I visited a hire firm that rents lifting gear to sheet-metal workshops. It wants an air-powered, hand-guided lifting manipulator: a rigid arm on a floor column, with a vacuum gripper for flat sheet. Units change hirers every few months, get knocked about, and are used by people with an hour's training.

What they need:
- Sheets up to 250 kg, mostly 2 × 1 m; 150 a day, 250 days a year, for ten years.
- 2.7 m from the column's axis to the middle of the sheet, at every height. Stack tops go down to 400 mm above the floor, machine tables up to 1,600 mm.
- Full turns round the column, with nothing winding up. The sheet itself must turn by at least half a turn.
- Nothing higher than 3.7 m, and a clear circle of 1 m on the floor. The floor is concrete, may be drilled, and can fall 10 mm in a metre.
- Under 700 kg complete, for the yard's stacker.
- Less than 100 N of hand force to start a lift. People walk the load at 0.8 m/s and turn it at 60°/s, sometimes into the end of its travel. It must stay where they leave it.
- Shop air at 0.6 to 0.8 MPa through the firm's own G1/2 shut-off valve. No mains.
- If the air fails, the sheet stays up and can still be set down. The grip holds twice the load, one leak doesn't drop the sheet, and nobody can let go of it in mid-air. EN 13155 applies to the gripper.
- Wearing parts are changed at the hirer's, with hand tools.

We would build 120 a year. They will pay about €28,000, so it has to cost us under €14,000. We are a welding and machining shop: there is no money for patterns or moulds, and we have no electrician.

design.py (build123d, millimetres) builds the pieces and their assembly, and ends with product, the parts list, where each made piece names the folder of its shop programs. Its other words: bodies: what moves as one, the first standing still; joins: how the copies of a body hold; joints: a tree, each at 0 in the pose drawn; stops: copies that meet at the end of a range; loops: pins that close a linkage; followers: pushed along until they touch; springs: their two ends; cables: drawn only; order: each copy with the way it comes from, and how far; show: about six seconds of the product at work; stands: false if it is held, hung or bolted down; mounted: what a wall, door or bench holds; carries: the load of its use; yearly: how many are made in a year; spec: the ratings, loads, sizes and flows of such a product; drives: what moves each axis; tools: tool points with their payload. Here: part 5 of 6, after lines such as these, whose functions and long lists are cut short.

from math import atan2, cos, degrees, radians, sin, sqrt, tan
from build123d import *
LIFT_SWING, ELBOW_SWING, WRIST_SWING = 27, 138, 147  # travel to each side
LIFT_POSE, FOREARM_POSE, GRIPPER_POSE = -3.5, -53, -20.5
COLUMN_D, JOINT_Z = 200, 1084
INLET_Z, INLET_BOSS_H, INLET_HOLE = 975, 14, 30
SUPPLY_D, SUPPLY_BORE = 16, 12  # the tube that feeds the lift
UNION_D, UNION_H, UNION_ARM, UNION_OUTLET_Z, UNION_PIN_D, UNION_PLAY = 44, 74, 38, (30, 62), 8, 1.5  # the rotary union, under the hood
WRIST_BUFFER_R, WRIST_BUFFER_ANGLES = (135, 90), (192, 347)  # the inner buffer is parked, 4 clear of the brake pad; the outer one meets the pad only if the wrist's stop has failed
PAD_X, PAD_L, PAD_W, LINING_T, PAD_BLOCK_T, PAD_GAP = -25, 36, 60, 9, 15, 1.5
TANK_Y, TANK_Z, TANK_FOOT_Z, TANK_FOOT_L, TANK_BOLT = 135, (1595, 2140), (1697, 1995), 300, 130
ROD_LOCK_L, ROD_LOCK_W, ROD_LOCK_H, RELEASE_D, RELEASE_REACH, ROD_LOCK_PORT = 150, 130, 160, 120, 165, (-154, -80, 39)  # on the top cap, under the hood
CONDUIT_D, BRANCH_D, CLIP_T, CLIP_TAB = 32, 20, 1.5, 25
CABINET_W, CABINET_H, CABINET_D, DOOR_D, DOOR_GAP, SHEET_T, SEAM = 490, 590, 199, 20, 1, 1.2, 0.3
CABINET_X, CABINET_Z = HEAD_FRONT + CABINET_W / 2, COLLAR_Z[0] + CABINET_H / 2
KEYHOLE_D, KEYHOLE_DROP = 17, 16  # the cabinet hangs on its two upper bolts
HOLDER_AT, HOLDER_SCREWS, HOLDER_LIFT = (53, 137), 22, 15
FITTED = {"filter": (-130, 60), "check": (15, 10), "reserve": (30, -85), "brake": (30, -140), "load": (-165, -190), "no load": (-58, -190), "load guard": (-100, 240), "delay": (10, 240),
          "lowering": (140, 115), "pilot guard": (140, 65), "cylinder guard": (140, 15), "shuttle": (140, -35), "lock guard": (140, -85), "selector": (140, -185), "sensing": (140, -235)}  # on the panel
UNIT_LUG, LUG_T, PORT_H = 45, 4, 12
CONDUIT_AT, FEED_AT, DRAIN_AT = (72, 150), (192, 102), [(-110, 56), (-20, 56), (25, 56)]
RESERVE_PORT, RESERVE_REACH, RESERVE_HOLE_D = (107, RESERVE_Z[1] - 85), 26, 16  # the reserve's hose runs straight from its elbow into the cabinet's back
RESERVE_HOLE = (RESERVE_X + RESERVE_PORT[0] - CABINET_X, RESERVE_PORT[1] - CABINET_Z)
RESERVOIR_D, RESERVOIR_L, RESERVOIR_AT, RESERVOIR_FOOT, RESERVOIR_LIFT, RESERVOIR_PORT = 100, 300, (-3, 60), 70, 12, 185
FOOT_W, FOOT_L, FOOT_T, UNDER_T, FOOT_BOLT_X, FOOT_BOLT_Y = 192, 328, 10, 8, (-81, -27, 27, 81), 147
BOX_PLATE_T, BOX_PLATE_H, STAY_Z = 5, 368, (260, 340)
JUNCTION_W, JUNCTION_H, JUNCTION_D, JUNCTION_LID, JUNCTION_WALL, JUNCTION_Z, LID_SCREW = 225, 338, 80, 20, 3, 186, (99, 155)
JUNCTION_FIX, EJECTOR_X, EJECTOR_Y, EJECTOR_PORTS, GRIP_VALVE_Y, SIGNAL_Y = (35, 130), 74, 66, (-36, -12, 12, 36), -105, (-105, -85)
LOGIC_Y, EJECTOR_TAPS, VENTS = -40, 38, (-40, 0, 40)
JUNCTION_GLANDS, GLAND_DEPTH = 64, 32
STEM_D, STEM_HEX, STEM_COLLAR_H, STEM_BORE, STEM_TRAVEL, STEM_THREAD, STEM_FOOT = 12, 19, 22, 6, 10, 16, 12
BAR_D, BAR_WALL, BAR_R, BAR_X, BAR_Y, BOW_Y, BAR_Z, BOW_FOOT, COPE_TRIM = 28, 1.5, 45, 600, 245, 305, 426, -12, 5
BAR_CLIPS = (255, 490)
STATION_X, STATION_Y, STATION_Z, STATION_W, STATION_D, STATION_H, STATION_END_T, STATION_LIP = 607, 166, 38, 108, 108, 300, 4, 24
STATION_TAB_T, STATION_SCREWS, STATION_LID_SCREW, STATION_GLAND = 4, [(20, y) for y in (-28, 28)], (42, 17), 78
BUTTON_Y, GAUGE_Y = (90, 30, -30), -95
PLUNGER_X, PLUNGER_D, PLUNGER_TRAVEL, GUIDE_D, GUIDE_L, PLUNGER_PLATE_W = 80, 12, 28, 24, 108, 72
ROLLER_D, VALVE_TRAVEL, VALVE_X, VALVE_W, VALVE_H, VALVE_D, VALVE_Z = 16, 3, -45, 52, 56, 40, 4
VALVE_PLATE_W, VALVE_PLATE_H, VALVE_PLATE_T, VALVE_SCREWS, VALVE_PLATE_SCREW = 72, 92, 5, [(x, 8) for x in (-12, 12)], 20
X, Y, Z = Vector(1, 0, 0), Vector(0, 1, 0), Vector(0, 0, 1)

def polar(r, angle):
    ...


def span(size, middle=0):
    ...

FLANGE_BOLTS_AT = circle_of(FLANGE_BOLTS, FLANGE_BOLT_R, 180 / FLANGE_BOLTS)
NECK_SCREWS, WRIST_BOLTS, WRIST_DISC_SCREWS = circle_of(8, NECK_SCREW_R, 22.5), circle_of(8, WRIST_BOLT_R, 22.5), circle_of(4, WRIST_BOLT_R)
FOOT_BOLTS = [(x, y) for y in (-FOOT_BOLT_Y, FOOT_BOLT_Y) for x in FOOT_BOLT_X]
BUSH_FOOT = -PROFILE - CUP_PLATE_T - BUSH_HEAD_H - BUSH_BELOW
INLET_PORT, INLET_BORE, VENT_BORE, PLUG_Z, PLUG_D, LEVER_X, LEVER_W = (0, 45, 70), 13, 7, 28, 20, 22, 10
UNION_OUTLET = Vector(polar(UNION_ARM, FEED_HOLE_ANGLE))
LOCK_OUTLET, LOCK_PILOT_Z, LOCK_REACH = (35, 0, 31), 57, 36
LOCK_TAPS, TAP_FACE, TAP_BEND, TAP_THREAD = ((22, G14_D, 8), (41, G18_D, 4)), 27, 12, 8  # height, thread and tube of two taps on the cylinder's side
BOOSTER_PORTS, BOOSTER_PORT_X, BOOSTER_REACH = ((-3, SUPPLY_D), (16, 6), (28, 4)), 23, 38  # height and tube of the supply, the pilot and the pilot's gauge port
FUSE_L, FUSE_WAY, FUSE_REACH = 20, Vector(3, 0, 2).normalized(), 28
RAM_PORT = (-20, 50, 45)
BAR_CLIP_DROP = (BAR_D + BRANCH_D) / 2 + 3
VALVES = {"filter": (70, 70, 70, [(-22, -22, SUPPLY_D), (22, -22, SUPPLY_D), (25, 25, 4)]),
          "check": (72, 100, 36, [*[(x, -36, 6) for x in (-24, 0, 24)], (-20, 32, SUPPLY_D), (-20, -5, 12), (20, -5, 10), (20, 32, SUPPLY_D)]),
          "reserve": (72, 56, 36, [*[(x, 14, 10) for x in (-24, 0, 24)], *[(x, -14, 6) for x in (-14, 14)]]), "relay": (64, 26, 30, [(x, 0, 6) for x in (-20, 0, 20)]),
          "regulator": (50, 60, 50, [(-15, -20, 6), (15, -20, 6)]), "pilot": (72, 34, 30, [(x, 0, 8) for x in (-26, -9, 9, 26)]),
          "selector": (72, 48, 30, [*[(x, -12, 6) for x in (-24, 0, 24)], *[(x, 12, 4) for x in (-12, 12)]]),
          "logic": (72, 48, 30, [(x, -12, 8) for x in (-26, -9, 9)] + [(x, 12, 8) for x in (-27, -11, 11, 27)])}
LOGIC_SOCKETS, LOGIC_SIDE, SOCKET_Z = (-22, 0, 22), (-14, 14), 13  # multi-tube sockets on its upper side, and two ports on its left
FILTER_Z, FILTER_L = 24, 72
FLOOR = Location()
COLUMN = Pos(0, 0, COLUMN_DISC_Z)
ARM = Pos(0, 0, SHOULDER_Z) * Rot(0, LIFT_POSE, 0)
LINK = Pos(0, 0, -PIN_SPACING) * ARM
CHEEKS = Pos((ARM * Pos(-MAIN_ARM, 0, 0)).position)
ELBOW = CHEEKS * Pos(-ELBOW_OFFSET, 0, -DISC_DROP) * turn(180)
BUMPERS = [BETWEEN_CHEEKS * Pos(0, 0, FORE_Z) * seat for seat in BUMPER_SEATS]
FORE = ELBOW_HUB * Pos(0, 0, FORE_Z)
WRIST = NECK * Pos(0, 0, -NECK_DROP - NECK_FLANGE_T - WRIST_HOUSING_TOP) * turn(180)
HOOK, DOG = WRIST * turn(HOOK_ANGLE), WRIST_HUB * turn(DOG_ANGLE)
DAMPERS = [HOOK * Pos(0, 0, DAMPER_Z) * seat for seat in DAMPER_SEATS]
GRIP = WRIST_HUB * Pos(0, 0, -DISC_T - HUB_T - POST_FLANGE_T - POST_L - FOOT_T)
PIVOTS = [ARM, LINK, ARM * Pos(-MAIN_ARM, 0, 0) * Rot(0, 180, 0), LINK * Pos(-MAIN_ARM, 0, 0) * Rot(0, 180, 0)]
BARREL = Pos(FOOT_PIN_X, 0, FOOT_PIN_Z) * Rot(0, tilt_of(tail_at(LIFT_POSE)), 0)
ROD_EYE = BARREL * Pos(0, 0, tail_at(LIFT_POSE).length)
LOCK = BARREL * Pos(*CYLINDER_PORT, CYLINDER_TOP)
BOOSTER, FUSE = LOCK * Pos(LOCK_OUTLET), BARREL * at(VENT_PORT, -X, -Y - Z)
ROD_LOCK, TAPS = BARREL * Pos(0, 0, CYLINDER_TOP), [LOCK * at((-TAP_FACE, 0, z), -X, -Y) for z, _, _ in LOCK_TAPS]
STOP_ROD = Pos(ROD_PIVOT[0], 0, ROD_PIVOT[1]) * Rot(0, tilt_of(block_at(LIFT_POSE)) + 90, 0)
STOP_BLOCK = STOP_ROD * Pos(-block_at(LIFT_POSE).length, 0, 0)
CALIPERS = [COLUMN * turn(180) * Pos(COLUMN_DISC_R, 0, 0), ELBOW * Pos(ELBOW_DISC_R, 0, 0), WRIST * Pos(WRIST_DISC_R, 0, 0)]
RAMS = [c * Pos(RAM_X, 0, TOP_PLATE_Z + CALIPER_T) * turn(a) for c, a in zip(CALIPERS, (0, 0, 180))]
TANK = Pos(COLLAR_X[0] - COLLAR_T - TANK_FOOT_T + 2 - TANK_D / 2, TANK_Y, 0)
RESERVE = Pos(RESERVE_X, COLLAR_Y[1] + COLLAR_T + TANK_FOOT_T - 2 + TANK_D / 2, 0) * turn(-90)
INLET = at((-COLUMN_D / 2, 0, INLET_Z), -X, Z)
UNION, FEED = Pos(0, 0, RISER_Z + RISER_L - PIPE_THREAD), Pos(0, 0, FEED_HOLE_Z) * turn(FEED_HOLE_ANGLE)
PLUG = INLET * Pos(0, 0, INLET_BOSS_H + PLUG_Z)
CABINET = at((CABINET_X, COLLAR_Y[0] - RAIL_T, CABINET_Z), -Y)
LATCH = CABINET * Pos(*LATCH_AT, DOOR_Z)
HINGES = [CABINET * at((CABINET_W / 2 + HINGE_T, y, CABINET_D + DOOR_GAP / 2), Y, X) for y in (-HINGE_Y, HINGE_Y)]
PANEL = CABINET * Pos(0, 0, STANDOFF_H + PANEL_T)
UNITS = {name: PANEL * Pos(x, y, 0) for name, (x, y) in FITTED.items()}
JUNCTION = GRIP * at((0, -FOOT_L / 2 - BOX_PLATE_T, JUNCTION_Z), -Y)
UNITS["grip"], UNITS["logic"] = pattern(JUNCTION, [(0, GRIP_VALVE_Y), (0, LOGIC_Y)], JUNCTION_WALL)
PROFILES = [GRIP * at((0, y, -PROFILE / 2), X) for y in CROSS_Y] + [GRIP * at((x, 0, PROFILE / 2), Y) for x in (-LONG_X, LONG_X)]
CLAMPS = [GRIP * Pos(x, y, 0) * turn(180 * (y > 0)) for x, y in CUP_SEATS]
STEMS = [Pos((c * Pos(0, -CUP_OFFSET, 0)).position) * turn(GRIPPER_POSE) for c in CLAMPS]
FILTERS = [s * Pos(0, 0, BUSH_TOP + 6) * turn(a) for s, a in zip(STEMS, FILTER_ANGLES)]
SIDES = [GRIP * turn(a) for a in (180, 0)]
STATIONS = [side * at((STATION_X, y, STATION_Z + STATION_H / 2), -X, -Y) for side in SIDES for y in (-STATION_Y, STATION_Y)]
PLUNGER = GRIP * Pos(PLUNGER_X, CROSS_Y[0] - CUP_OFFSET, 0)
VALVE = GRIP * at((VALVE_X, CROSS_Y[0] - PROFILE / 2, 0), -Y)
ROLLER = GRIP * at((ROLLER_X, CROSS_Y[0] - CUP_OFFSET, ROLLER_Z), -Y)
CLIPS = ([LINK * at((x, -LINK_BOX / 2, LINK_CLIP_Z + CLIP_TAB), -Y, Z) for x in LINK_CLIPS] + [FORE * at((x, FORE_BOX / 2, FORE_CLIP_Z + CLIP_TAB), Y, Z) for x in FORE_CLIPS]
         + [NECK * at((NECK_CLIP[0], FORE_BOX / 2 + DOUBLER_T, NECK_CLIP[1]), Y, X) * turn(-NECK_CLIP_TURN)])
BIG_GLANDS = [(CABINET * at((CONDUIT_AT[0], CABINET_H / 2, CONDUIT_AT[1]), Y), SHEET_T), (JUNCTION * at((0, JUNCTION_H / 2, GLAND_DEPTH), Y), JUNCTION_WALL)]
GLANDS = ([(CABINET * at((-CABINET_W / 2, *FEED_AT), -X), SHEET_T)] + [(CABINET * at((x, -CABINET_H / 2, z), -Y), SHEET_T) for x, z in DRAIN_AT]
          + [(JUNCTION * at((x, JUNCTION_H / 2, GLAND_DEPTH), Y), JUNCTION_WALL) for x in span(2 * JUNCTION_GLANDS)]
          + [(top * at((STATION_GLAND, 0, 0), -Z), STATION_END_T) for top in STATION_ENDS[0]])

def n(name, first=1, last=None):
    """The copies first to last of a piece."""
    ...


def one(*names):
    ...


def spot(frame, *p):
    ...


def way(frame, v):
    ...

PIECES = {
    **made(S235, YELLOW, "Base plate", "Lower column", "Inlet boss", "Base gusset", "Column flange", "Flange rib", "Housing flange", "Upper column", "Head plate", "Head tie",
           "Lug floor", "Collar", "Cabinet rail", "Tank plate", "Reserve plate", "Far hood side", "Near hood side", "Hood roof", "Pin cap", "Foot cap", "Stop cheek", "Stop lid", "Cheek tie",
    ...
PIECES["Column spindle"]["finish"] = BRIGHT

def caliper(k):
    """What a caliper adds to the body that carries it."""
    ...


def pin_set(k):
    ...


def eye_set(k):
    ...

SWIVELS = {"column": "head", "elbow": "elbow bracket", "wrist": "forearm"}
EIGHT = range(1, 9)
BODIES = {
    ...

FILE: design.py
    "lower link": [*one("Link tube"), *eye_set(2), *eye_set(4), *n("Conduit clip", 1, 3), *n("Clip screw", 1, 3)],
    "barrel": one("Cylinder barrel", "Rod lock", "Lock valve", "Tap throttle", "Tap orifice", "Booster", "Exhaust throttle", "Air fuse") + n("Rod lock screw", 1, 4),
    "piston": one("Cylinder piston", "Needle ring"),
    "stop rod": one("Rod head", "Stop rod") + n("Stop nut", 1, 5),
    "stop block": one("Stop block") + n("Trunnion", 1, 2),
    "elbow bracket": [*one("Elbow housing", "Elbow bracket", "Lower elbow cup", "Upper elbow cup", "Elbow seal", "Elbow cap", "Grease nipple", "Elbow web", "Bumper block"),
                      *[c for name in ("Elbow cheek", "Cheek tie", "Elbow diaphragm", "Bumper", "Bumper plate") for c in n(name, 1, 2)],
                      *n("Elbow cap screw", 1, 3), *pin_set(3), *pin_set(4), *caliper(2)],
    "forearm": [*one("Elbow spindle", "Elbow disc", "Lower elbow cone", "Upper elbow cone", "Elbow tab washer", "Elbow locknut", "Elbow flange", "Forearm tube", "Knee tube", "Neck tube", "Forearm cap",
                     "Forearm rib", "Near doubler", "Far doubler", "Neck flange", "Wrist housing", "Wrist bracket", "Wrist seal", "Hook arm", "Hook leg", "Hook foot"),
                *[c for name in ("Hook screw", "Damper", "Damper screw", "Wrist cup") for c in n(name, 1, 2)], *n("Disc screw", 1, 4),
                *n("Grease nipple", 3), *n("Elbow screw", 1, 6), *n("Elbow jack screw", 1, 4), *n("Elbow jack nut", 1, 4), *n("Forearm gusset", 1, 4), *n("Neck screw", 1, 8), *n("Conduit clip", 4, 6), *n("Clip screw", 4, 6), *caliper(3)],
    "gripper": [*one("Wrist spindle", "Wrist disc", "Wrist tab washer", "Wrist locknut", "Post flange", "Stop dog", "Post", "Post foot", "Box plate", "Box stay", "Under plate", "Junction box", "Junction lid",
                     "Plunger plate", "Plunger guide", "Lower guide bush", "Upper guide bush", "Valve plate", "Roller valve"),
                *[c for count, names in ((2, ("Wrist cone", "Long profile", "Handle arm", "Handle tube", "Ejector", "Roller valve screw", "Buffer", "Buffer core", "Buffer screw", "Stop button")),
                                         (4, ("Cross profile", "Bar clip", "Handle bow", "Station shell", "Station top", "Station bottom", "Station lid", "Lid screw", "Box screw", "Slot nut", "Slot screw", "Handle tab", "Vacuum gauge")),
                                         (8, ("Post screw", "Foot screw", "Cup clamp", "Cup plate", "Clamp nut", "Clamp lever", "Stem bush", "Bush nut", "Stem spring", "Handle screw",
                                              "Handle tab screw", "Handle tab nut", "Station tab", "Ejector screw")),
                                         (10, ("Push button",)), (12, ("End cap",)), (16, ("Station lid screw", "Station screw", "Button nut", "Crossing plate")),
                                         (32, ("Crossing screw", "Crossing washer", "Crossing nut"))) for name in names for c in n(name, 1, count)],
                *n("Disc screw", 5, 8), *one("Grip valve", "Logic block", "Whistle"), *n("Big gland", 2), *n("Big gland nut", 2), *n("Gland", 5, 10), *n("Gland nut", 5, 10)],
    **{f"{joint} frame": [*n("Caliper top", k), *n("Caliper back", k), *n("Caliper jaw", k), *n("Lining", 2 * k - 1), *n("Lining screw", 4 * k - 3, 4 * k - 2),
                          *n("Brake cylinder", k), *n("Brake cylinder screw", 4 * k - 3, 4 * k)] for k, joint in enumerate(SWIVELS, 1)},
    **{f"{joint} pad": [*n("Pressure plate", k), *n("Pad block", k), *n("Brake piston", k), *n("Lining", 2 * k), *n("Lining screw", 4 * k - 1, 4 * k), *n("Pad screw", 2 * k - 1, 2 * k),
                        *n("Pad sleeve", 2 * k - 1, 2 * k), *n("Pad sleeve screw", 2 * k - 1, 2 * k)] for k, joint in enumerate(SWIVELS, 1)},
    **{f"cup {k}": [f"{name}-{k}" for name in ("Cup stem", "Stem nut", "Cup filter", "Cup", "Cup disc")] for k in EIGHT},
    "plunger": one("Plunger rod", "Plunger foot", "Plunger cam", "Plunger foot screw", "Cam screw", "Keeper bolt", "Keeper nut"),
    "valve stem": one("Valve stem"),
    "inlet lever": one("Inlet lever"),
    "door": one("Cabinet door", "Latch housing") + n("Hinge socket half", 1, 2) + n("Latch screw", 1, 2),
    "latch": one("Latch spindle", "Latch tongue", "Tongue screw"),
}


def joined(how, base, *others):
    """Each of the other copies joined to one."""
    return [[copy, base, how] for group in others for copy in ([group] if isinstance(group, str) else group)]


# Steel is MAG-welded and stainless steel TIG-welded. Screws without a locknut are set with threadlocker, and threads that carry air with sealant.
# The tips of the base gussets and flange ribs are welded round, and ground by hand to run out flush into the tube
# The riser pipe's foot is set with a stronger sealant than its top, so the union screws off it from the front of the head.
# Lip seals are drawn at their nominal sizes, without the oversize that grips the bore and the shaft
JOINS = [
    *joined("weld", "Base plate-1", "Lower column-1", n("Base gusset", 1, 8)),
    *joined("weld", "Lower column-1", n("Base gusset", 1, 8), "Column flange-1", "Inlet boss-1", n("Flange rib", 1, 8)),
    *joined("weld", "Column flange-1", n("Flange rib", 1, 8)),
    *joined("weld", "Column housing-1", "Housing flange-1"),
    *joined("press", "Column housing-1", one("Lower column cup", "Upper column cup", "Column seal", "Lower column seal")),
    *joined("weld", "Spindle flange-1", one("Column spindle", "Column bracket")),
    *joined("press", "Column spindle-1", "Upper column cone-1"),
    *joined("weld", "Upper column-1", "Column flange-2", "Head plate-1", n("Cylinder lug", 1, 2), n("Collar", 1, 2)),
    *joined("weld", "Lug floor-1", n("Cylinder lug", 1, 2)),
    *[j for k in (1, 2) for j in joined("weld", f"Collar-{k}", f"Cabinet rail-{k}", one("Tank plate", "Reserve plate")) + joined("weld", f"Upright-{k}", one("Head plate", "Head tie"))],
    *joined("weld", "Hood roof-1", one("Far hood side", "Near hood side")),
    *joined("weld", "Arm tube-1", "Link eye-1", "Link eye-3", n("Tail plate", 1, 2), n("Stop cheek", 1, 2)),
    *joined("weld", "Link eye-1", n("Tail plate", 1, 2)),
    *joined("weld", "Link tube-1", "Link eye-2", "Link eye-4"),
    *[j for k in range(1, 5) for j in joined("press", f"Link eye-{k}", n("Pivot ring", 2 * k - 1, 2 * k))],
    *[[f"Thrust collar-{k}", f"Pivot race-{k}", "press"] for k in EIGHT],
    *joined("press", "Cylinder piston-1", "Needle ring-1"),
    *joined("press", "Stop block-1", n("Trunnion", 1, 2)),
    *[j for k in (1, 2) for j in joined("weld", f"Elbow cheek-{k}", one("Elbow housing", "Elbow web", "Bumper block"), n("Cheek tie", 1, 2), n("Elbow diaphragm", 1, 2))
      + joined("weld", f"Elbow diaphragm-{k}", one("Elbow housing", "Elbow web"))],
    *[[f"Bumper-{k}", f"Bumper plate-{k}", "glue"] for k in (1, 2)],  # the rubber is sold bonded to its plate
    *joined("weld", "Elbow bracket-1", "Elbow housing-1"),
    *joined("press", "Elbow housing-1", one("Lower elbow cup", "Upper elbow cup", "Elbow seal")),
    *joined("press", "Elbow spindle-1", "Lower elbow cone-1"),
    *joined("weld", "Forearm tube-1", one("Knee tube", "Forearm cap", "Forearm rib", "Elbow flange", "Near doubler", "Far doubler"), n("Forearm gusset", 1, 4)),
    *joined("weld", "Elbow flange-1", n("Forearm gusset", 1, 4)),
    *joined("weld", "Knee tube-1", one("Neck tube", "Forearm rib", "Near doubler", "Far doubler")),
    *joined("weld", "Neck tube-1", one("Neck flange", "Near doubler", "Far doubler")),
    *joined("weld", "Wrist bracket-1", "Wrist housing-1"),
    *joined("weld", "Hook arm-1", one("Wrist housing", "Hook leg")),
    *joined("press", "Wrist housing-1", n("Wrist cup", 1, 2), "Wrist seal-1"),
    *joined("press", "Wrist spindle-1", "Wrist cone-1"),
    *[j for k in (1, 2, 3) for j in joined("weld", f"Caliper back-{k}", f"Caliper top-{k}", f"Caliper jaw-{k}")],
    *joined("weld", "Cabinet-1", "Door catch-1", n("Hinge pin half", 1, 2)),
    *joined("press", "Cabinet-1", n("Back grommet", 1, 3), "Reserve grommet-1", n("Tube grommet", 1, 2), n("Panel spacer", 1, 4)),
    *joined("press", "Valve panel-1", n("Back grommet", 4, 6), "Reserve grommet-2"),
    *joined("press", "Upper column-1", "Feed grommet-1"),
    *joined("weld", "Cabinet door-1", n("Hinge socket half", 1, 2)),
    *joined("weld", "Post-1", one("Post flange", "Post foot", "Box stay")),
    *joined("weld", "Post flange-1", "Stop dog-1"),
    *joined("weld", "Box plate-1", one("Post foot", "Box stay")),
    *[j for k, bar in enumerate(n("Cross profile", 1, 4) + n("Long profile", 1, 2), 1) for j in joined("press", bar, n("End cap", 2 * k - 1, 2 * k))],
    *[j for k in EIGHT for j in joined("weld", f"Cup plate-{k}", f"Cup clamp-{k}", f"Clamp nut-{k}")],
    *[j for k in (1, 2) for j in joined("weld", f"Handle tube-{k}", [f"{name}-{end}" for name in ("Handle tab", "Handle bow") for end in (3 - k, 2 + k)]) + joined("weld", f"Handle bow-{2 * k}", f"Handle bow-{2 * k - 1}")],
    *joined("clamp", "Handle tube-1", n("Bar clip", 1, 4)),
    *[j for k in range(1, 5) for j in joined("weld", f"Handle bow-{k}", n("Station tab", 2 * k - 1, 2 * k)) + joined("weld", f"Station shell-{k}", f"Station top-{k}", f"Station bottom-{k}")],
    *joined("weld", "Plunger plate-1", "Plunger guide-1"),
    *joined("press", "Plunger plate-1", "Lower guide bush-1"),
    *joined("press", "Plunger guide-1", "Upper guide bush-1"),
]


def joint(name, kind, on, moves, frame, axis, travel=None, **more):
    return {"name": name, "type": kind, "on": on, "moves": moves, "at": spot(frame), "axis": way(frame, axis), **({"range": list(travel)} if travel else {}), **more}


FOLD, TWIST = FOREARM_POSE + 180, GRIPPER_POSE - FOREARM_POSE + WRIST_BUFFER_ANGLES[0] - 360
LIFT_RANGE, ELBOW_RANGE, WRIST_RANGE = span(2 * LIFT_SWING, -LIFT_POSE), span(2 * ELBOW_SWING, -FOLD), span(2 * WRIST_SWING, -TWIST)
JOINTS = [
    joint("column", "hinge", "base", "head", COLUMN, Z),
    joint("lift", "hinge", "head", "upper arm", ARM, Y, LIFT_RANGE),
    joint("lower link", "hinge", "head", "lower link", LINK, Y),
    joint("level", "hinge", "upper arm", "elbow bracket", CHEEKS, Y),
    joint("elbow", "hinge", "elbow bracket", "forearm", ELBOW, Z, ELBOW_RANGE),
    joint("wrist", "hinge", "forearm", "gripper", WRIST, Z, WRIST_RANGE),
    joint("cylinder foot", "hinge", "head", "barrel", BARREL, Y),
    joint("cylinder", "slide", "barrel", "piston", ROD_EYE, Z),
    joint("stop rod", "hinge", "head", "stop rod", STOP_ROD, Y),
    joint("stop block", "slide", "stop rod", "stop block", STOP_BLOCK, X),
    *[joint(f"{name} caliper", "slide", body, f"{name} frame", ram, Z, (0, PAD_GAP), holds_by="load") for (name, body), ram in zip(SWIVELS.items(), RAMS)],
    *[joint(f"{name} brake", "slide", f"{name} frame", f"{name} pad", ram, -Z, (0, 2 * PAD_GAP), after={f"{name} caliper": PAD_GAP}) for name, ram in zip(SWIVELS, RAMS)],
    *[joint(f"cup {k}", "slide", "gripper", f"cup {k}", s * Pos(0, 0, BUSH_FOOT), Z, (0, STEM_TRAVEL)) for k, s in enumerate(STEMS, 1)],
    joint("plunger", "slide", "gripper", "plunger", PLUNGER, Z, (0, PLUNGER_TRAVEL), holds_by="load"),
    joint("landing valve", "slide", "gripper", "valve stem", ROLLER, -X, (0, VALVE_TRAVEL)),
    joint("air supply", "hinge", "base", "inlet lever", PLUG, X, (0, 90), holds_by=one("Inlet valve", "Inlet lever")),
    joint("latch", "hinge", "door", "latch", LATCH, Z, holds_by=one("Latch housing", "Latch spindle")),
    joint("door", "hinge", "head", "door", HINGES[0], Z, (0, 180), after={"latch": 90}),
]
STOPS = [
    {"joint": "lift", "at": LIFT_RANGE[0], "between": ["Stop block-1", "Stop nut-4"]},
    {"joint": "lift", "at": LIFT_RANGE[1], "between": one("Cylinder piston", "Cylinder barrel")},
    *[{"joint": "elbow", "at": end, "between": ["Forearm tube-1", bumper]} for end, bumper in zip(ELBOW_RANGE, n("Bumper", 1, 2))],
    *[{"joint": "wrist", "at": end, "between": ["Stop dog-1", damper]} for end, damper in zip(WRIST_RANGE, n("Damper", 1, 2))],
    *[s for k, name in enumerate(SWIVELS, 1) for s in ({"joint": f"{name} brake", "at": 0, "between": [f"Brake piston-{k}", f"Brake cylinder-{k}"]},
                                                      {"joint": f"{name} brake", "at": 2 * PAD_GAP, "between": [f"Lining-{2 * k}", f"{name.title()} disc-1"]},
                                                      {"joint": f"{name} caliper", "at": 0, "between": [f"Caliper top-{k}", f"Caliper spacer-{4 * k}"]},
                                                      {"joint": f"{name} caliper", "at": PAD_GAP, "between": [f"Lining-{2 * k - 1}", f"{name.title()} disc-1"]})],
    *[{"joint": f"cup {k}", "at": end, "between": [f"{name}-{k}", f"Stem bush-{k}"]} for k in EIGHT for end, name in ((0, "Stem nut"), (STEM_TRAVEL, "Cup stem"))],
    {"joint": "plunger", "at": 0, "between": one("Plunger cam", "Plunger guide")},
    {"joint": "plunger", "at": PLUNGER_TRAVEL, "between": one("Plunger rod", "Plunger guide")},
    *[{"joint": "air supply", "at": end, "between": one("Inlet lever", "Inlet valve")} for end in (0, 90)],
    {"joint": "door", "at": 180, "between": one("Hinge socket half", "Hinge pin half")},
]


def put(copies, frame=None, v=None, travel=60):
    """A step of the order: the copies come from the way v of that frame."""
    copies = [copies] if isinstance(copies, str) else copies
    return [{"put": copies, **({"from": way(frame, v), "travel": travel} if frame is not None else {})}]


def along(copies, *moves):
    """A step with several straight moves, each a frame, a way and a length."""
    return [{"put": [copies] if isinstance(copies, str) else copies, "path": [[round(c * length, 3) for c in way(frame, v)] for frame, v, length in moves]}]


def sideways(name, points, v, travel):
    """Screws of the gripper that are brought in from the nearer side."""
    return [step for k, (x, _) in enumerate(points, 1) for step in along(f"{name}-{k}", (GRIP, v, travel), (GRIP, X * x, 220))]


def each(name, first, places, v=Z, travel=60):
    """One step for each copy, along its own axis."""
    return [step for k, place in enumerate(places, first) for step in put(f"{name}-{k}", place, v, travel)]


def singly(copies, frame, v, travel=60):
    """One step for each copy, all the same way."""
    return [step for copy in copies for step in put(copy, frame, v, travel)]


def group(name, *steps):
    return [{"group": name, "steps": [s for some in steps for s in some]}]


def both_ends(name, k, travel=40):
    return put(f"{name}-{k}", FLOOR, -Y, travel) + put(f"{name}-{k + 1}", FLOOR, Y, travel)


def eye_steps(k):
    near, far = 2 * k - 1, 2 * k
    return (put([f"Pivot ring-{near}", f"Pivot race-{near}"], FLOOR, -Y) + put([f"Pivot ring-{far}", f"Pivot race-{far}"], FLOOR, Y)
            + both_ends("Pivot shim", near) + both_ends("Thrust collar", near, 60))


def pin_steps(pin, cap, k, screw):
    return put(pin, FLOOR, -Y, 180) + both_ends(cap, k) + both_ends("Cap screw", screw)


def caliper_steps(k):
    c, two, four = CALIPERS[k - 1], (2 * k - 1, 2 * k), (4 * k - 3, 4 * k)
    return (group(f"pad {k}", put(f"Pressure plate-{k}"), put(f"Pad block-{k}", c, -Z), put(n("Pad screw", *two), c, Z), put(n("Lining", 2 * k), c, -Z), put(n("Lining screw", 4 * k - 1, 4 * k), c, -Z))
            + put(f"@pad {k}", c, X, 150) + put(n("Pad sleeve", *two), c, Z, 40) + put(n("Pad sleeve screw", *two), c, Z, 45) + put(n("Caliper shim", *four), c, Z, 20) + put(n("Caliper spacer", *four), c, Z, 20)
            + group(f"frame {k}", put(f"Caliper back-{k}"), put(f"Caliper top-{k}", c, Z), put(f"Caliper jaw-{k}", c, -Z), put(n("Lining", 2 * k - 1), c, -X), put(n("Lining screw", 4 * k - 3, 4 * k - 2), c, Z, 30))
            + put(f"@frame {k}", c, X, 150) + put(n("Guide sleeve", *four), c, Z, 40) + put(n("Caliper washer", *four), c, Z, 20) + put(n("Caliper screw", *four), c, Z)
            + put([f"Brake cylinder-{k}", f"Brake piston-{k}"], c, Z, 70) + put(n("Brake cylinder screw", *four), c, Z, 75))


def gland_steps(name, glands, first, last, box):
    """Each gland goes in from outside, and its nut through the open front of the box."""
    return [s for k in range(first, last + 1) for s in put(f"{name}-{k}", glands[k - 1][0], Z, 20) + along(f"{name} nut-{k}", (glands[k - 1][0], -Z, 20), (box, Z, 220))]


def cup_steps(k):
    c = CLAMPS[k - 1]
    return (group(f"cup unit {k}", put(f"Cup plate-{k}"), put(f"Cup clamp-{k}", c, Z), put(f"Clamp nut-{k}", c, -Z), put(f"Stem bush-{k}", c, -Z), put(f"Bush nut-{k}", c, Z), put(f"Stem spring-{k}", c, -Z), put(f"Cup stem-{k}", c, -Z, 130),
                  put(f"Stem nut-{k}", c, Z), put(f"Cup filter-{k}", c, Z), put([f"Cup-{k}", f"Cup disc-{k}"], c, -Z))
            + put(f"@cup unit {k}", c, -Y, 90) + put(f"Clamp lever-{k}", c, Z, 80))


def station_steps(k):
    s, buttons = STATIONS[k - 1], (one("Stop button") + n("Push button", 1, 8) + n("Stop button", 2) + n("Push button", 9, 10))[3 * k - 3:3 * k]
    return (group(f"station {k}", put(f"Station shell-{k}"), put(f"Station top-{k}", s, Y), put(f"Station bottom-{k}", s, -Y), put(buttons + n("Vacuum gauge", k), s, -Z),
                  put(n("Button nut", 4 * k - 3, 4 * k), s, Z, 130), put(f"Gland-{6 + k}", s, Y, 20), along(f"Gland nut-{6 + k}", (s, -Y, 40), (s, Z, 100)), put(f"Station lid-{k}", s, Z), put(n("Station lid screw", 4 * k - 3, 4 * k), s, Z))
            + along(f"@station {k}", (s, Z, 130), (*UP, 480)) + put(n("Station screw", 2 * k - 1, 2 * k), s, Y, 15) + put(n("Station screw", 2 * k + 7, 2 * k + 8), s, -Y, 15))


UP, DOWN = (FLOOR, Z), (FLOOR, -Z)
ORDER = [
    *put("Base plate-1"), *put("Lower column-1", *UP), *put(n("Base gusset", 1, 8), *UP, 1100), *put("Column flange-1", *UP), *singly(n("Flange rib", 1, 8), *DOWN), *put("Inlet boss-1", INLET, Z),
    *put(n("Anchor", 1, 8), *UP, 220), *put(n("Base jack screw", 1, 8), *UP), *put(n("Anchor washer", 1, 8), *UP), *put(n("Anchor nut", 1, 8), *UP), *put(one("Inlet valve", "Inlet lever"), INLET, Z),
    *group("inlet bend", put("Inlet elbow-1"), put("Inlet nipple-1", FLOOR, -X, 20)), *along("@inlet bend", (FLOOR, X, 40), (*UP, 150)),
    *group("spindle", put("Column spindle-1"), put("Spindle flange-1", *UP), put("Column bracket-1", FLOOR, -X)),
    *group("turret", put("Upper column-1"), put("Column flange-2", *DOWN), put(n("Cylinder lug", 1, 2), FLOOR, X), put("Lug floor-1", *DOWN), put("Collar-1", *UP, 520), put("Collar-2", *UP, 160),
           put(n("Cabinet rail", 1, 2), FLOOR, -Y), put("Tank plate-1", FLOOR, -X), put("Reserve plate-1", FLOOR, Y), put("Head plate-1", *UP), put(n("Upright", 1, 2), *UP), put("Head tie-1", *UP),
           put("Feed grommet-1", FEED, X, 15), put("Earth screw-1", *DOWN, 25)),
    *group("swivel", put("Column housing-1"), put("Housing flange-1", *DOWN), put(one("Upper column cup", "Upper column cone"), *UP), put("Column seal-1", *UP),
           put(one("Lower column cup", "Lower column cone"), *DOWN, 120), put("Column disc-1", *UP), put(n("Column disc screw", 1, 8), *UP), put("@spindle", *UP, 300), put("End shim-1", *DOWN, 90),
           put("End plate-1", *DOWN, 90), put(n("End screw", 1, 6), *DOWN, 110), put("Lower column seal-1", *DOWN, 90), put("Grease nipple-2", FLOOR, Y, 20)),

    *put("@swivel", *UP), *singly(n("Flange bolt", 1, 16) + n("Flange jack nut", 1, 4) + n("Flange jack screw", 1, 4), *UP),
    *put("Riser pipe-1", *UP, 480), *put("@turret", *UP, 800), *[s for k, p in enumerate(FLANGE_BOLTS_AT, 1) for s in along(f"Turret screw-{k}", (*DOWN, 100), (FLOOR, p, 200))], *caliper_steps(1),
    *along(one("Union rotor", "Union stator"), (*UP, 25), (FLOOR, -X, 180)), *put("Union strap-1", FLOOR, X, 100), *put(n("Strap screw", 1, 2), *UP, 20),
    *group("lower link", put("Link tube-1"), put("Link eye-2", LINK, X), put("Link eye-4", LINK, -X), eye_steps(2), eye_steps(4), put(n("Conduit clip", 1, 3), FLOOR, -Y), put(n("Clip screw", 1, 3), FLOOR, -Y)),
    *put("@lower link", FLOOR, -X, 200), *pin_steps("Pivot pin-2", "Pin cap", 3, 3),
    *group("upper arm", put("Arm tube-1"), put("Link eye-1", ARM, X), put("Link eye-3", ARM, -X), both_ends("Tail plate", 1), put(n("Stop cheek", 1, 2), ARM, Z), eye_steps(1), eye_steps(3)),
    *put("@upper arm", ARM, -X, 500), *pin_steps("Pivot pin-1", "Pin cap", 1, 1),
    *group("booster", put("Lock valve-1"), put(one("Tap throttle", "Tap orifice"), BARREL, -X, 15), put("Booster-1", BARREL, X, 30), put("Exhaust throttle-1", BARREL, X, 25)),
    *group("cylinder", put(one("Cylinder barrel", "Cylinder piston", "Rod lock")), put(n("Rod lock screw", 1, 4), BARREL, Z, 170), put(one("Needle ring", "Needle race"), FLOOR, -Y),
           put("@booster", BARREL, Z, 25), put("Air fuse-1", FUSE, Z, 20)),
    *put("@cylinder", FLOOR, X, 300), *pin_steps("Foot pin-1", "Foot cap", 1, 11), *put(n("Eye spacer", 1, 2), FLOOR, X, 100), *pin_steps("Tail pin-1", "Foot cap", 3, 13),
    *group("stop rod", put("Stop rod-1"), *[put(f"Stop nut-{k}", STOP_ROD, X, 400) for k in (3, 2, 1)], put("Rod head-1", STOP_ROD, X), put("Stop block-1", STOP_ROD, -X, 400), *[put(f"Stop nut-{k}", STOP_ROD, -X, 300) for k in (4, 5)]),
    *along("@stop rod", (STOP_ROD, -X, 170), (*UP, 250)),
    *both_ends("Trunnion", 1), *pin_steps("Rod pin-1", "Pin cap", 9, 9), *put("Stop lid-1", ARM, Z), *put(n("Stop lid screw", 1, 4), ARM, Z),
    *group("hood", put("Hood roof-1"), put("Near hood side-1", FLOOR, -Y), put("Far hood side-1", FLOOR, Y)), *put("@hood", *UP, 620), *put(n("Hood screw", 1, 4), FLOOR, -X),
    *group("elbow spindle", put("Elbow spindle-1"), put("Elbow disc-1", *UP, 220), put(n("Disc screw", 1, 4), *UP)),
    *group("elbow", put("Elbow housing-1"), put("Elbow bracket-1", ELBOW, X), put(n("Elbow diaphragm", 1, 2), FLOOR, X), put("Elbow web-1", FLOOR, X), put("Elbow cheek-1", FLOOR, -Y),
           put(n("Cheek tie", 1, 2), FLOOR, Y), put("Elbow cheek-2", FLOOR, Y), put("Bumper block-1", *DOWN), *[put([f"Bumper-{k}", f"Bumper plate-{k}"], seat, Z, 40) for k, seat in enumerate(BUMPERS, 1)],
           put(one("Lower elbow cup", "Lower elbow cone"), *DOWN), put("Elbow seal-1", *DOWN), put(one("Upper elbow cup", "Upper elbow cone"), *UP), put("@elbow spindle", *DOWN, 220),
           put("Elbow tab washer-1", *UP), put("Elbow locknut-1", *UP), put("Elbow cap-1", *UP), put(n("Elbow cap screw", 1, 3) + one("Grease nipple"), *UP), caliper_steps(2)),
    *put("@elbow", FLOOR, -X, 150), *pin_steps("Pivot pin-3", "Pin cap", 5, 5), *pin_steps("Pivot pin-4", "Pin cap", 7, 7),
    *group("forearm", put("Forearm tube-1"), put("Knee tube-1", FORE, X), put("Neck tube-1", *DOWN), put("Forearm cap-1", FORE, -X), put("Forearm rib-1", FORE, (-1, 0, -1)), put("Near doubler-1", FORE, -Y),
           put("Far doubler-1", FORE, Y), put("Elbow flange-1", *UP), put(n("Forearm gusset", 1, 4), *DOWN, 100), put("Neck flange-1", *DOWN), put(n("Conduit clip", 4, 6), FORE, Y), put(n("Clip screw", 4, 6), FORE, Y)),
    *put("@forearm", *DOWN), *put(n("Elbow screw", 1, 6), *DOWN), *put(n("Elbow jack nut", 1, 4), *DOWN), *put(n("Elbow jack screw", 1, 4), *DOWN),
    *group("wrist spindle", put("Wrist spindle-1"), put("Wrist disc-1", *UP, 150), put(n("Disc screw", 5, 8), *UP), *[put([f"Buffer-{k}", f"Buffer core-{k}"], *UP) for k in (1, 2)], put(n("Buffer screw", 1, 2), *DOWN)),
    *group("dampers", put("Hook foot-1"), *[put([f"Damper-{k}", f"Damper screw-{k}"], seat, Z, 20) for k, seat in enumerate(DAMPERS, 1)]),
    *group("wrist", put("Wrist housing-1"), put("Hook arm-1", HOOK, X), put("Hook leg-1", HOOK, X), put("Wrist bracket-1", WRIST, X), put(one("Wrist cup", "Wrist cone"), *DOWN), put("Wrist seal-1", *DOWN),
           put(["Wrist cup-2", "Wrist cone-2"], *UP), put("@wrist spindle", *DOWN, 150), put("Wrist tab washer-1", *UP), put("Wrist locknut-1", *UP), put("Grease nipple-3", WRIST, -Y, 20), caliper_steps(3),
           put("@dampers", *DOWN), put(n("Hook screw", 1, 2), HOOK, X, 40)),
    *put("@wrist", *DOWN), *singly(n("Neck screw", 1, 8), *UP, 35),
    *put("Tank-1", FLOOR, -X), *put(n("Tank screw", 1, 4), FLOOR, -X), *put("Relief valve-1", FLOOR, -X), *put("Reserve tank-1", FLOOR, Y), *put(n("Tank screw", 5, 8), FLOOR, Y), *put("Dump cock-1", *DOWN, 20),
    *group("panel", put("Valve panel-1"), put(n("Back grommet", 4, 6) + n("Reserve grommet", 2), PANEL, Z),
           put(one("Filter regulator", "Check manifold", "Reserve manifold", "Lowering valve", "Selector valve", "Sensing valve", "Brake valve", "Delay valve", "Shuttle valve")
               + n("Pilot regulator", 1, 2) + n("Guard valve", 1, 4), PANEL, Z), put(n("Valve screw", 1, 2 * len(FITTED)), PANEL, Z, 100)),
    *group("cabinet", put("Cabinet-1"), put("Door catch-1", CABINET, Z), put(n("Hinge pin half", 1, 2), FLOOR, X), put(n("Panel spacer", 1, 4), CABINET, -Z, 20), put(n("Back grommet", 1, 3) + n("Reserve grommet", 1), CABINET, Z, 220),
           put(n("Tube grommet", 1, 2), *UP), put("Reservoir-1", *UP), put(n("Reservoir screw", 1, 2), *DOWN), put("Tube holder-1", CABINET, Z, 100), put(n("Holder screw", 1, 2), FLOOR, -X, 20)),
    *put(n("Cabinet screw", 3, 4), FLOOR, -Y), *along("@cabinet", (*UP, KEYHOLE_DROP), (FLOOR, -Y, 60)), *put(n("Cabinet screw", 1, 2), CABINET, Z, 220),
    *along("@panel", (CABINET, Z, 40), (CABINET, X, 22), (CABINET, Z, 200)), *put(n("Panel screw", 1, 4), CABINET, Z, 220),
    *gland_steps("Big gland", BIG_GLANDS, 1, 1, CABINET), *gland_steps("Gland", GLANDS, 1, 4, CABINET),
    *group("door", put("Cabinet door-1"), put(n("Hinge socket half", 1, 2), FLOOR, X), put(one("Latch housing", "Latch spindle"), LATCH, Z), put(n("Latch screw", 1, 2), LATCH, -Z), put("Latch tongue-1", LATCH, -Z), put("Tongue screw-1", LATCH, -Z)),
    *along("@door", (*UP, 40), (FLOOR, -Y, 120)), *put(n("Hinge screw", 1, 2), *UP, 20),
    *group("handlebar", put("Handle tube-1"), put("Handle tube-2", *UP), put(n("Handle tab", 1, 2), GRIP, -X, 600), put(n("Handle tab", 3, 4), GRIP, X, 600),
           put(n("Bar clip", 1, 2), GRIP, -X, 400), put(n("Bar clip", 3, 4), GRIP, X, 400),
           *[group(f"loop {k}", put(f"Handle bow-{2 * k - 1}"), put(f"Handle bow-{2 * k}", side, Y), put(n("Station tab", 4 * k - 3, 4 * k - 2), side, Y), put(n("Station tab", 4 * k - 1, 4 * k), side, -Y))
             + put(f"@loop {k}", side, X) for k, side in enumerate(SIDES, 1)]),
    *group("post", put("Post-1"), put("Post flange-1", *UP), put("Stop dog-1", DOG, X), put("Post foot-1", *DOWN), put("Box plate-1", GRIP, -Y), put("Box stay-1", GRIP, X, 120),
           each("Handle arm", 1, SIDES, X), put(n("Handle screw", 1, 4), SIDES[0], X), put(n("Handle screw", 5, 8), SIDES[1], X), put("@handlebar", *UP, 120),
           *[put(n("Handle tab screw", 4 * k - 3, 4 * k), side, X, 30) + put(n("Handle tab nut", 4 * k - 3, 4 * k), side, -X, 20) for k, side in enumerate(SIDES, 1)]),
    *put("@post", *DOWN), *sideways("Post screw", WRIST_BOLTS, -Z, 130),
    *group("plunger", put("Plunger plate-1"), put("Plunger guide-1", *UP), put("Lower guide bush-1", *DOWN), put("Upper guide bush-1", *UP), put("Plunger rod-1", *DOWN, 200), put("Plunger foot-1", *DOWN), put("Plunger foot screw-1", *DOWN), put("Plunger cam-1", *UP),
           put("Cam screw-1", *UP), put("Keeper nut-1", GRIP, -Y, 30), put("Keeper bolt-1", GRIP, -X, 70)),
    *group("frame", put("Cross profile-1"), put(n("Cross profile", 2, 4), *UP), put(n("Slot nut", 1, 4), GRIP, X, 600), put(n("Long profile", 1, 2), *UP), put(n("Crossing plate", 9, 16), *DOWN), put(n("Crossing plate", 1, 8), *UP),
           put(n("Crossing washer", 1, 32), *UP), put(n("Crossing screw", 1, 32), *UP, 140), put(n("Crossing nut", 1, 32), *DOWN), put("@plunger", GRIP, -Y, 100), put(n("Slot screw", 3, 4), *DOWN), put("Valve plate-1", VALVE, Z), put(n("Slot screw", 1, 2), VALVE, Z),
           put(one("Roller valve", "Valve stem"), VALVE, Z), put(n("Roller valve screw", 1, 2), VALVE, Z), *[cup_steps(k) for k in EIGHT],
           *[put(f"End cap-{2 * k - 1}", p, -Z) + put(f"End cap-{2 * k}", p, Z) for k, p in enumerate(PROFILES, 1)]),
    *put("@frame", *DOWN, 100), *put("Under plate-1", *DOWN), *sideways("Foot screw", FOOT_BOLTS, Z, 150),
    *group("junction", put("Junction box-1"), gland_steps("Big gland", BIG_GLANDS, 2, 2, JUNCTION), gland_steps("Gland", GLANDS, 5, 6, JUNCTION)), *put("@junction", JUNCTION, Z, 150),
    *put(n("Box screw", 1, 4), JUNCTION, Z, 100), *put(n("Ejector", 1, 2) + one("Grip valve", "Logic block"), JUNCTION, Z, 100), *put(n("Ejector screw", 1, 8), JUNCTION, Z, 100),
    *along("Whistle-1", (JUNCTION, X, 10), (JUNCTION, Z, 80)), *put("Junction lid-1", JUNCTION, Z), *put(n("Lid screw", 1, 4), JUNCTION, Z),
    *[s for k in range(1, 5) for s in station_steps(k)],
]


# ---- Hoses
def on(body, frame, *points):
    """Points of a hose that move with one body."""
    return [(body, (frame * Pos(*p)).position) for p in points]


def lead(body, frame, start, v, length=20):
    """The straight end of a hose, from its port outward."""
    return on(body, frame, start, tuple(Vector(start) + v * length))


def hose(d, finish, through):
    return {"d": d, "finish": finish, "through": [[body, [round(c, 2) for c in p], [round(c, 4) for c in v.normalized()]] for body, p, v in through]}


def hung(d, finish, *parts):
    """A hose that hangs in curves through its points."""
    points = [p for part in parts for p in part]
    steps = [(b - a) / (b - a).length ** 2 for (_, a), (_, b) in zip(points, points[1:])]
    return hose(d, finish, [(body, p, u + v) for (body, p), u, v in zip(points, steps[:1] + steps, steps + steps[-1:])])


def laid(d, finish, *parts):
    """A tube in straight runs, with a bend of 3.1 diameters at each corner."""
    points = [p for part in parts for p in part]
    ways = [(b - a).normalized() for (_, a), (_, b) in zip(points, points[1:])]
    bends = [(body, p + w * side * 3.1 * d * tan(radians(u.get_angle(v)) / 2), w) for (body, p), u, v in zip(points[1:], ways, ways[1:]) for side, w in ((-1, u), (1, v))]
    return hose(d, finish, [(*points[0], ways[0]), *bends, (*points[-1], ways[-1])])


KINDS = {"filter": "filter", "check": "check", "reserve": "reserve", "selector": "selector", "load": "regulator", "no load": "regulator", "lowering": "pilot", "sensing": "pilot", "brake": "pilot"}
IN, OUT, SENSE = range(3)  # the ports of a guard valve and of the delay valve


def riser(name, k, level):
    """From a valve's port straight up to a level of the cabinet."""
    _, _, depth, ports = VALVES[KINDS.get(name, "relay")]
    x, y, _ = ports[k]
    return on("head", UNITS[name], (x, y, depth + PORT_H)) + on("head", CABINET, (FITTED[name][0] + x, FITTED[name][1] + y, level))


def link(d, a, b, level):
    return laid(d, BLUE, riser(*a, level), riser(*b, level)[::-1])


def tee(d, a, b, level):
    """From a tee in the tube that rises from one port, to another port."""
    return laid(d, BLUE, riser(*a, level)[1:], riser(*b, level)[::-1])


def leaving(d, port, level, *points):
    return laid(d, BLUE, riser(*port, level), on("head", CABINET, *points))


def to_conduit(d, port, level, angle):
    """A tube of the main conduit; the thin ones lie round the thick one, each at its angle."""
    x, z, _ = Vector(CONDUIT_AT) + Vector(polar(9 * (d < 10), angle))
    return leaving(d, port, level, (x, 190, level), (x, 255, z), (x, MOUTH, z))


def to_cylinder(d, port, level, frame, *mouth):
    """A tube through a back hole to a port that swings with the cylinder."""
    end = on("barrel", frame, mouth)
    return laid(d, BLUE, riser(*port, level), on("head", CABINET, (end[0][1].X - CABINET_X, end[0][1].Z - CABINET_Z, level)), end)


def to_booster(k, port, level):
    z, d = BOOSTER_PORTS[k]
    return to_cylinder(d, port, level, BOOSTER, BOOSTER_PORT_X, -BOOSTER_REACH, z)


def to_tap(k, port, level):
    return to_cylinder(LOCK_TAPS[k][2], port, level, TAPS[k], LOCK_REACH, 0, TAP_BEND)


def clipped(body, clip, v):
    middle = Vector(-CLIP_TAB, 0, CONDUIT_D / 2 + 0.5 + CLIP_T)
    return lead(body, clip, tuple(middle - v * 12), v, 24)


def from_gland(body, gland):
    return on(body, gland[0], (0, 0, -13), (0, 0, 38), (0, 0, 46))


def at_ram(k):
    return lead(f"{list(SWIVELS)[k]} frame", RAMS[k], RAM_PORT, -X, 8)[::-1]


def handlebar_branch(s, gland, sag, front, rear):
    """From the junction box along the front bar to the two stations of one side."""
    under, side = BAR_Z - BAR_CLIP_DROP, lambda *points: on("gripper", GRIP, *[(s * x, y, z) for x, y, z in points])
    return [hung(BRANCH_D, CONDUIT, from_gland("gripper", GLANDS[gland]),
                 side((81, -202, 441), (130, -204, 456), (176, -214, 430), (210, -234, 402), (BAR_CLIPS[0] - 8, -BAR_Y, under), (BAR_CLIPS[0] + 8, -BAR_Y, under), (372, -BAR_Y, under - sag),
                      (BAR_CLIPS[1] - 8, -BAR_Y, under), (BAR_CLIPS[1] + 8, -BAR_Y, under), (548, -220, 404), (570, -166, 440), (564, -96, 434), (556, -24, 402), (546, 40, 414), (538, 98, 444), (531, 148, 428)),
                 from_gland("gripper", GLANDS[rear])[::-1]),
            hung(BRANCH_D, CONDUIT, from_gland("gripper", GLANDS[front]), side((531, -150, 428), (536, -110, 448), (544, -66, 434)))]


def vacuum_tube(k):
    """From a cup's filter to its port on an ejector. The inner rows cross over, so each ejector has two cups on either side, balanced about the load."""
    s, row = (-1) ** k, (k - 1) // 2
    side, port, out = -s if row in (1, 2) else s, JUNCTION_Z + EJECTOR_Y + EJECTOR_PORTS[row], 152 + 9 * row
    lane = [[(280, -655, -16), (220, -610, -22), (160, -556, -16), (116, -536, 8), (114, -470, 28), (130, -380, 24), (134, -280, 40), (136, -222, 130)],
            [(250, -262, -6), (190, -236, -14), (136, -210, 0), (124, -172, 50), (84, -132, 76), (0, -112 + 8 * s, 90), (-90, -126, 112), (-146, -168, 170)],
            [(202, 188, -14), (160, 172, -12), (120, 150, 14), (80, 112, 62), (0, 76, 84 + 4 * s), (-70, 20, 96), (-100, -60, 116), (-136, -128, 156), (-162, -174, 200)],
            [(214, 574, -14), (160, 556, -14), (116, 530, 12), (112, 440, 30), (128, 300, 26), (110, 150, 40), (110, -40, 60), (148, -116, 130), (176, -166, 210)]][row]
    bow = {1: [(-326, -662, -12)], 2: [(320, -660, -12)], 4: [(302, -274, -6)], 6: [(264, 252, -8)]}.get(k, [])
    box_y = -FOOT_L / 2 - BOX_PLATE_T - JUNCTION_WALL - 27
    return hung(6, "clear", lead(f"cup {k}", FILTERS[k - 1], (FILTER_L, 0, FILTER_Z), X, 10), on("gripper", GRIP, *bow, *[(s * x, y, z) for x, y, z in lane], (side * out, box_y, port - 34)),
                on("gripper", GRIP, *[(side * x, box_y, port) for x in (JUNCTION_W / 2 + 8, JUNCTION_W / 2 + 2, EJECTOR_X + 18 + PORT_H)]))


def signal_tube(k, *lane):
    """The supply or the signal of the landing valve, from the logic block."""
    port, hole = (-28, VALVE_Z + (VALVE_H / 2 + 10) * (1 - 2 * k), VALVE_PLATE_T + 20), (-JUNCTION_W / 2, SIGNAL_Y[k], JUNCTION_WALL + 27)
    socket = (-VALVES["logic"][0] / 2 - PORT_H, LOGIC_SIDE[k], VALVES["logic"][2] - 8)
    return hung(4, "clear", lead("gripper", VALVE, port, -X), on("gripper", GRIP, *lane), lead("gripper", JUNCTION, tuple(Vector(hole) - X * 6), X, 12),
                lead("gripper", UNITS["logic"], socket, -X, 4)[::-1])


def station_tube(k, row, x):
    """The supply or the signal of one button, or the line of the gauge."""
    y, level = (*BUTTON_Y, GAUGE_Y)[row], STATION_GLAND - 6 + 4.6 * row
    return laid(4, BLUE, on("gripper", STATIONS[k], (x, y, 46), (x, y, level), (x, STATION_H / 2 - 13, level)))


def from_logic(d, k, end, level):
    """From a port on the logic block's face, over a level of the junction box, down to another port."""
    x, y, _ = VALVES["logic"][3][k]
    return laid(d, BLUE, on("gripper", JUNCTION, (x, LOGIC_Y + y, FACE_Z), (x, LOGIC_Y + y, level), (*end[:2], level), end))


def multi_tube(d, s):
    """The bundle of tubes in a conduit, from its gland to the logic block."""
    gland, socket, z = s * JUNCTION_GLANDS, LOGIC_SOCKETS[s + 1], JUNCTION_WALL + SOCKET_Z
    return laid(d, BLUE, on("gripper", JUNCTION, (gland, MOUTH_Y + 6, GLAND_DEPTH), (gland, 137, GLAND_DEPTH), (socket, 109, z), (socket, LOGIC_Y + VALVES["logic"][1] / 2 + PORT_H, z)))


CONDUIT, BLUE = "#222226 plastic", "#2f7fd0 plastic"
TOP, MOUTH, MOUTH_Y = CABINET_H / 2 + RESERVOIR_LIFT + RESERVOIR_D / 2 - 26, CABINET_H / 2 - 13, JUNCTION_H / 2 - 13
FACE_Z, RESERVOIR_PORTS = JUNCTION_WALL + VALVES["pilot"][2] + PORT_H, span(2 * RESERVOIR_PORT, RESERVOIR_AT[0])
# The machine runs on shop air alone, 0.6 to 0.8 MPa, about 100 normal litres a cycle; it has no electrics and no board.
#   Supply: floor hose, inlet valve (shut, it exhausts the line behind it), nipple, elbow, riser pipe, rotary union, feed hose, filter regulator, check manifold, booster.
#   The 12 l tank hangs on the check manifold with the regulators and the booster, which bleed. The 10 l reserve lies behind a second check valve, and feeds only what doesn't:
#   gripper, logic, brakes and sensing valve. The dump cock on the reserve empties both for service.
#   Lift: load regulator with its reservoir (0.46 MPa) or no-load regulator (0.20 MPa), selector, pilot of the booster; booster and lock valve sit on the cylinder's rod-side port.
#   The throttle in the booster's exhaust holds any descent to 0.53 m/s. The other side breathes through the air fuse, which shuts at 1.5 times the lift's speed.
#   Both taps of the lock valve are restricted at the valve, so a tube that comes off them lets out no more than Release does, and the booster makes that up.
#   Run line: a flip-flop in the logic block passes the filter's air. Either Stop button, a failed supply or a lost sheet trips it, and only a press of Brake sets it again.
#   It returns through the load guard (the reservoir within 0.02 MPa of its setting), the pilot guard (0.15 MPa at the booster's own pilot) and the lowering valve to the lock valve's pilot.
#   Behind the guards it starts the delay valve, which frees the rod lock 3 s later, when the booster has brought the cylinder to balance.
#   When the run line empties, or any of its tubes or a pilot tube comes off, the lock valve shuts and the rod lock's springs hold the arm both ways, whatever the load then does.
#   Brakes: the brake valve is open unless the logic holds it shut, which takes the run flip-flop; Brake sets and frees them. One hose goes to the column, the main conduit to elbow and wrist.
#   The ejectors stop blowing at full vacuum, so a tight sheet takes next to no air. Each side shows both vacuums, and the whistle sounds while a gripped circuit is short of -60 kPa.
#   Grip sets the grip valve. Load, with vacuum at both ejectors, sets the selector to load; it can't set it back.
#   Release takes both buttons of one side, held down, and neither Stop pressed; with no sheet on the cups it only stops the ejectors. With one, it passes the lock guard
#   (0.4 MPa in the rod lock) to the lowering valve, which shuts the lock valve and bleeds the cylinder through the tap throttle: the sheet sinks at 0.1 m/s.
#   Without the supply, Release frees the rod lock through the cylinder guard (the cylinder within 0.06 MPa of the load's pressure) and the shuttle valve, so a sheet can still be set down.
#   The cups blow off, and the selector goes to no load, only with the landing valve pressed and the sensing valve open (the cylinder under 0.22 MPa) as well.
#   The landing valve trips when the stems are pushed in by 4 of their 10 mm, which takes something under the sheet: on the arm's lower stop or on the rod lock it stays free.
#   A lost sheet (load selected and both vacuums short of -40 kPa) trips the run line and sets the selector to no load.
CABLES = [
    hung(SUPPLY_D, "black rubber", on("base", FLOOR, (420, 1180, 8), (720, 1150, 8), (930, 960, 8), (900, 720, 8), (700, 610, 8), (540, 720, 8), (600, 900, 8), (800, 900, 25), (925, 700, 25),
                                (800, 490, 8), (590, 440, 8), (480, 570, 25), (600, 720, 25), (820, 690, 42), (900, 490, 25), (820, 290, 8), (640, 160, 8), (480, 200, 8),
                                (390, 300, 34), (260, 290, 74), (170, 220, 300), (100, 140, 760), (30, 150, 930), (-90, 160, 970), (-164, 122, 975)), lead("base", INLET, (0, INLET_PORT[1], INLET_BOSS_H + INLET_PORT[2]), Y)[::-1]),
    laid(SUPPLY_D, CONDUIT, on("head", UNION, (UNION_OUTLET.X, UNION_OUTLET.Y, UNION_OUTLET_Z[0])), on("head", FEED, *[(r, 0, 0) for r in (UNION_ARM, COLUMN_D / 2 + 10)])),
    hung(SUPPLY_D, CONDUIT, lead("head", FEED, (COLUMN_D / 2 + 10, 0, 0), X, 10), on("head", FLOOR, (-150, -135, 2062), (-205, -180, 2090), (-198, -232, 2136)), from_gland("head", GLANDS[0])[::-1]),
    leaving(SUPPLY_D, ("filter", 0), 180, (-110, 130, 180), (-160, *FEED_AT), (13 - CABINET_W / 2, *FEED_AT)),
    # The check manifold and what hangs on it
    link(SUPPLY_D, ("filter", 1), ("check", 3), 155), to_booster(0, ("check", 6), 145),
    link(6, ("check", 0), ("load", 0), 100), link(6, ("check", 1), ("no load", 0), 100), link(6, ("check", 2), ("delay", IN), 115),
    leaving(12, ("check", 4), 125, (DRAIN_AT[2][0], -130, 125), (DRAIN_AT[2][0], -245, DRAIN_AT[2][1]), (DRAIN_AT[2][0], -MOUTH, DRAIN_AT[2][1])),
    # The reserve
    link(10, ("check", 5), ("reserve", 0), 105), link(6, ("reserve", 4), ("brake", 0), 90), link(4, ("reserve", 3), ("sensing", 0), 115),
    laid(10, "black rubber", riser("reserve", 1, 135), on("head", CABINET, (*RESERVE_HOLE, 135)), on("head", RESERVE, (RESERVE_REACH, *RESERVE_PORT))),
    leaving(6, ("brake", 1), 80, (DRAIN_AT[1][0], -215, 80), (DRAIN_AT[1][0], -255, DRAIN_AT[1][1]), (DRAIN_AT[1][0], -MOUTH, DRAIN_AT[1][1])),
    # The booster's pilot, and the two guards that watch it
    leaving(6, ("load", 1), 205, (-185, -130, 205), *[(SHEET_T + HOLDER_LIFT - CABINET_W / 2, y, HOLDER_AT[1]) for y in (0, 110)], (RESERVOIR_PORTS[0], 235, RESERVOIR_AT[1]), (RESERVOIR_PORTS[0], TOP, RESERVOIR_AT[1])),
    leaving(6, ("selector", 2), 80, (220, 170, 80), (RESERVOIR_PORTS[1], 250, RESERVOIR_AT[1]), (RESERVOIR_PORTS[1], TOP, RESERVOIR_AT[1])),
    link(6, ("no load", 1), ("selector", 0), 100), to_booster(1, ("selector", 1), 140), to_booster(2, ("pilot guard", SENSE), 145),
    leaving(4, ("load guard", SENSE), 80, *[(RESERVOIR_PORTS[0], 272, z) for z in (80, RESERVOIR_AT[1])]),
    # The run line, to the lock valve and the rod lock
    to_conduit(4, ("filter", 2), 145, 90), to_conduit(4, ("load guard", IN), 100, 225), link(4, ("load guard", OUT), ("pilot guard", IN), 95), link(4, ("pilot guard", OUT), ("lowering", 0), 95),
    to_cylinder(4, ("lowering", 2), 100, LOCK, -TAP_FACE - TAP_BEND, -LOCK_REACH, LOCK_PILOT_Z),
    tee(4, ("lowering", 0), ("delay", SENSE), 75), link(6, ("delay", OUT), ("shuttle", 0), 80), to_cylinder(6, ("shuttle", OUT), 130, ROD_LOCK, *ROD_LOCK_PORT),
    # Release, and the two taps
    to_conduit(4, ("cylinder guard", IN), 130, 0), link(4, ("cylinder guard", OUT), ("shuttle", 2), 75),
    tee(4, ("cylinder guard", IN), ("lock guard", IN), 85), tee(4, ("shuttle", OUT), ("lock guard", SENSE), 80), link(4, ("lock guard", OUT), ("lowering", 1), 135),
    to_tap(0, ("lowering", 3), 130), to_tap(1, ("sensing", 3), 165), tee(4, ("sensing", 3), ("cylinder guard", SENSE), 95),
    # The rest of the main conduit: the gripper's supply, the selector's two pilots, the sensing signal, and the brakes' air and pilot
    to_conduit(10, ("reserve", 2), 120, 0), to_conduit(4, ("selector", 3), 105, 315), to_conduit(4, ("selector", 4), 160, 45), to_conduit(4, ("sensing", 1), 90, 270),
    to_conduit(6, ("brake", 2), 110, 180), to_conduit(4, ("brake", 3), 155, 135),
    laid(SUPPLY_D, "black rubber", on("head", GLANDS[1][0], (0, 0, -13), (0, 0, 102)), lead("barrel", FUSE, tuple(Z * FUSE_L + FUSE_WAY * FUSE_REACH), FUSE_WAY, 55)[::-1]),
    hung(12, "black rubber", from_gland("head", GLANDS[2]), on("head", FLOOR, (122, -202, 1530), (78, -194, 1484), (10, -162, 1502), (-55, -130, 1515), (-120, -76, 1500)), at_ram(0)),
    hung(12, "black rubber", from_gland("head", GLANDS[3]), on("head", FLOOR, (160, -196, 1520), (96, -172, 1466), (0, -156, 1464), (-112, -96, 1474), (-146, 10, 1496), (-192, 110, 1512)), lead("head", TANK, (0, 0, TANK_Z[0] - 13), -Z)[::-1]),
    # The main conduit: over the hood's side, along the lower link, a slack loop at the elbow, under its bumper, along the forearm, and a turn round the wrist
    hung(CONDUIT_D, CONDUIT, from_gland("head", BIG_GLANDS[0]), on("head", FLOOR, (205, -294, 2385), (150, -278, 2478), (72, -250, 2520), (-12, -205, 2506), (-92, -172, 2452)), on("lower link", LINK, (-142, -118, 52)),
         *[clipped("lower link", clip, Y) for clip in CLIPS[:3]], on("lower link", LINK, (-1485, -62, -36)),
         on("forearm", FORE, (282, 186, 52), (372, 116, -68), (415, 90, -190), (362, 76, -262), (257, 75, -245), (180, 72, -184), (190, 62, -96), (270, 54, -54), (375, 53, -24)),
         *[clipped("forearm", clip, Y) for clip in CLIPS[3:5]], on("forearm", FORE, (965, 59, -14), (1050, 58, -48), (1104, 58, -105)), clipped("forearm", CLIPS[5], Y),
         on("gripper", GRIP, (92, 22, 692), (162, 2, 644), (233, -18, 590), (272, -74, 516), (250, -152, 468), (182, -178, 476), (100, -196, 494), (26, -202, 474)), from_gland("gripper", BIG_GLANDS[1])[::-1]),
    hung(BRANCH_D, CONDUIT, on("lower link", LINK, (-1485, -62, -36)), on("elbow bracket", CHEEKS, (88, -86, -238), (10, -90, -238), (-80, -90, -226), (-170, -98, -192), (-240, -96, -158), (-286, -76, -136)), at_ram(1)),
    hung(BRANCH_D, CONDUIT, on("forearm", FORE, (940, 55, -36), (925, 55, -82), (902, 55, -144), (908, 54, -222), (940, 52, -280)), at_ram(2)),
    *handlebar_branch(-1, 4, 21, 7, 6), *handlebar_branch(1, 5, 2, 8, 9),
    *[station_tube(k, row, x) for k in range(4) for row in range(4) for x in (span(10) if row < 3 else [0])],
    multi_tube(18, 0), multi_tube(14, -1), multi_tube(14, 1),
    *[from_logic(d, k, (VALVES["pilot"][3][k][0], GRIP_VALVE_Y, FACE_Z), 72) for k, d in enumerate((4, 4, 8))],
    *[from_logic(4, k, (s * EJECTOR_X, EJECTOR_Y + y * EJECTOR_TAPS, JUNCTION_WALL + 44 + PORT_H), 78 + 6 * y) for k, s, y in ((3, -1, -1), (4, -1, 1), (5, 1, 1), (6, 1, -1))],

    laid(8, BLUE, on("gripper", JUNCTION, (26, GRIP_VALVE_Y, FACE_Z), (26, GRIP_VALVE_Y, 87), (0, -50, 87), (0, -20, 87), (0, EJECTOR_Y, 34))),
    laid(8, BLUE, on("gripper", JUNCTION, *[(x, EJECTOR_Y, JUNCTION_WALL + 27) for x in span(2 * (EJECTOR_X - 18 - PORT_H))])),
    *[vacuum_tube(k) for k in EIGHT],
    signal_tube(0, (-112, -520, 44), (-104, -440, 50), (-134, -300, 72), (-156, -230, 81)),
    signal_tube(1, (-130, -556, -38), (-144, -596, -44), (-84, -618, -52), (-40, -590, -58), (-84, -566, -10), (-96, -570, 50), (-84, -480, 78), (-130, -320, 92), (-160, -232, 101)),
]

product = {
    "name": "Pneumatic rigid-arm lifting manipulator, 250 kg",
    "yearly": 120,
    "pieces": PIECES,
    "bodies": BODIES,
    "joins": JOINS,
    "joints": JOINTS,
    "stops": STOPS,
    "loops": [{"between": ["lower link", "elbow bracket"], "at": spot(PIVOTS[3]), "axis": [0, 1, 0]},
              {"between": ["piston", "upper arm"], "at": spot(ROD_EYE), "axis": [0, 1, 0]},
              {"between": ["stop block", "upper arm"], "at": spot(STOP_BLOCK), "axis": [0, 1, 0]}],
    "followers": [{"joint": "landing valve", "between": one("Valve stem", "Plunger cam"), "toward": -1}],
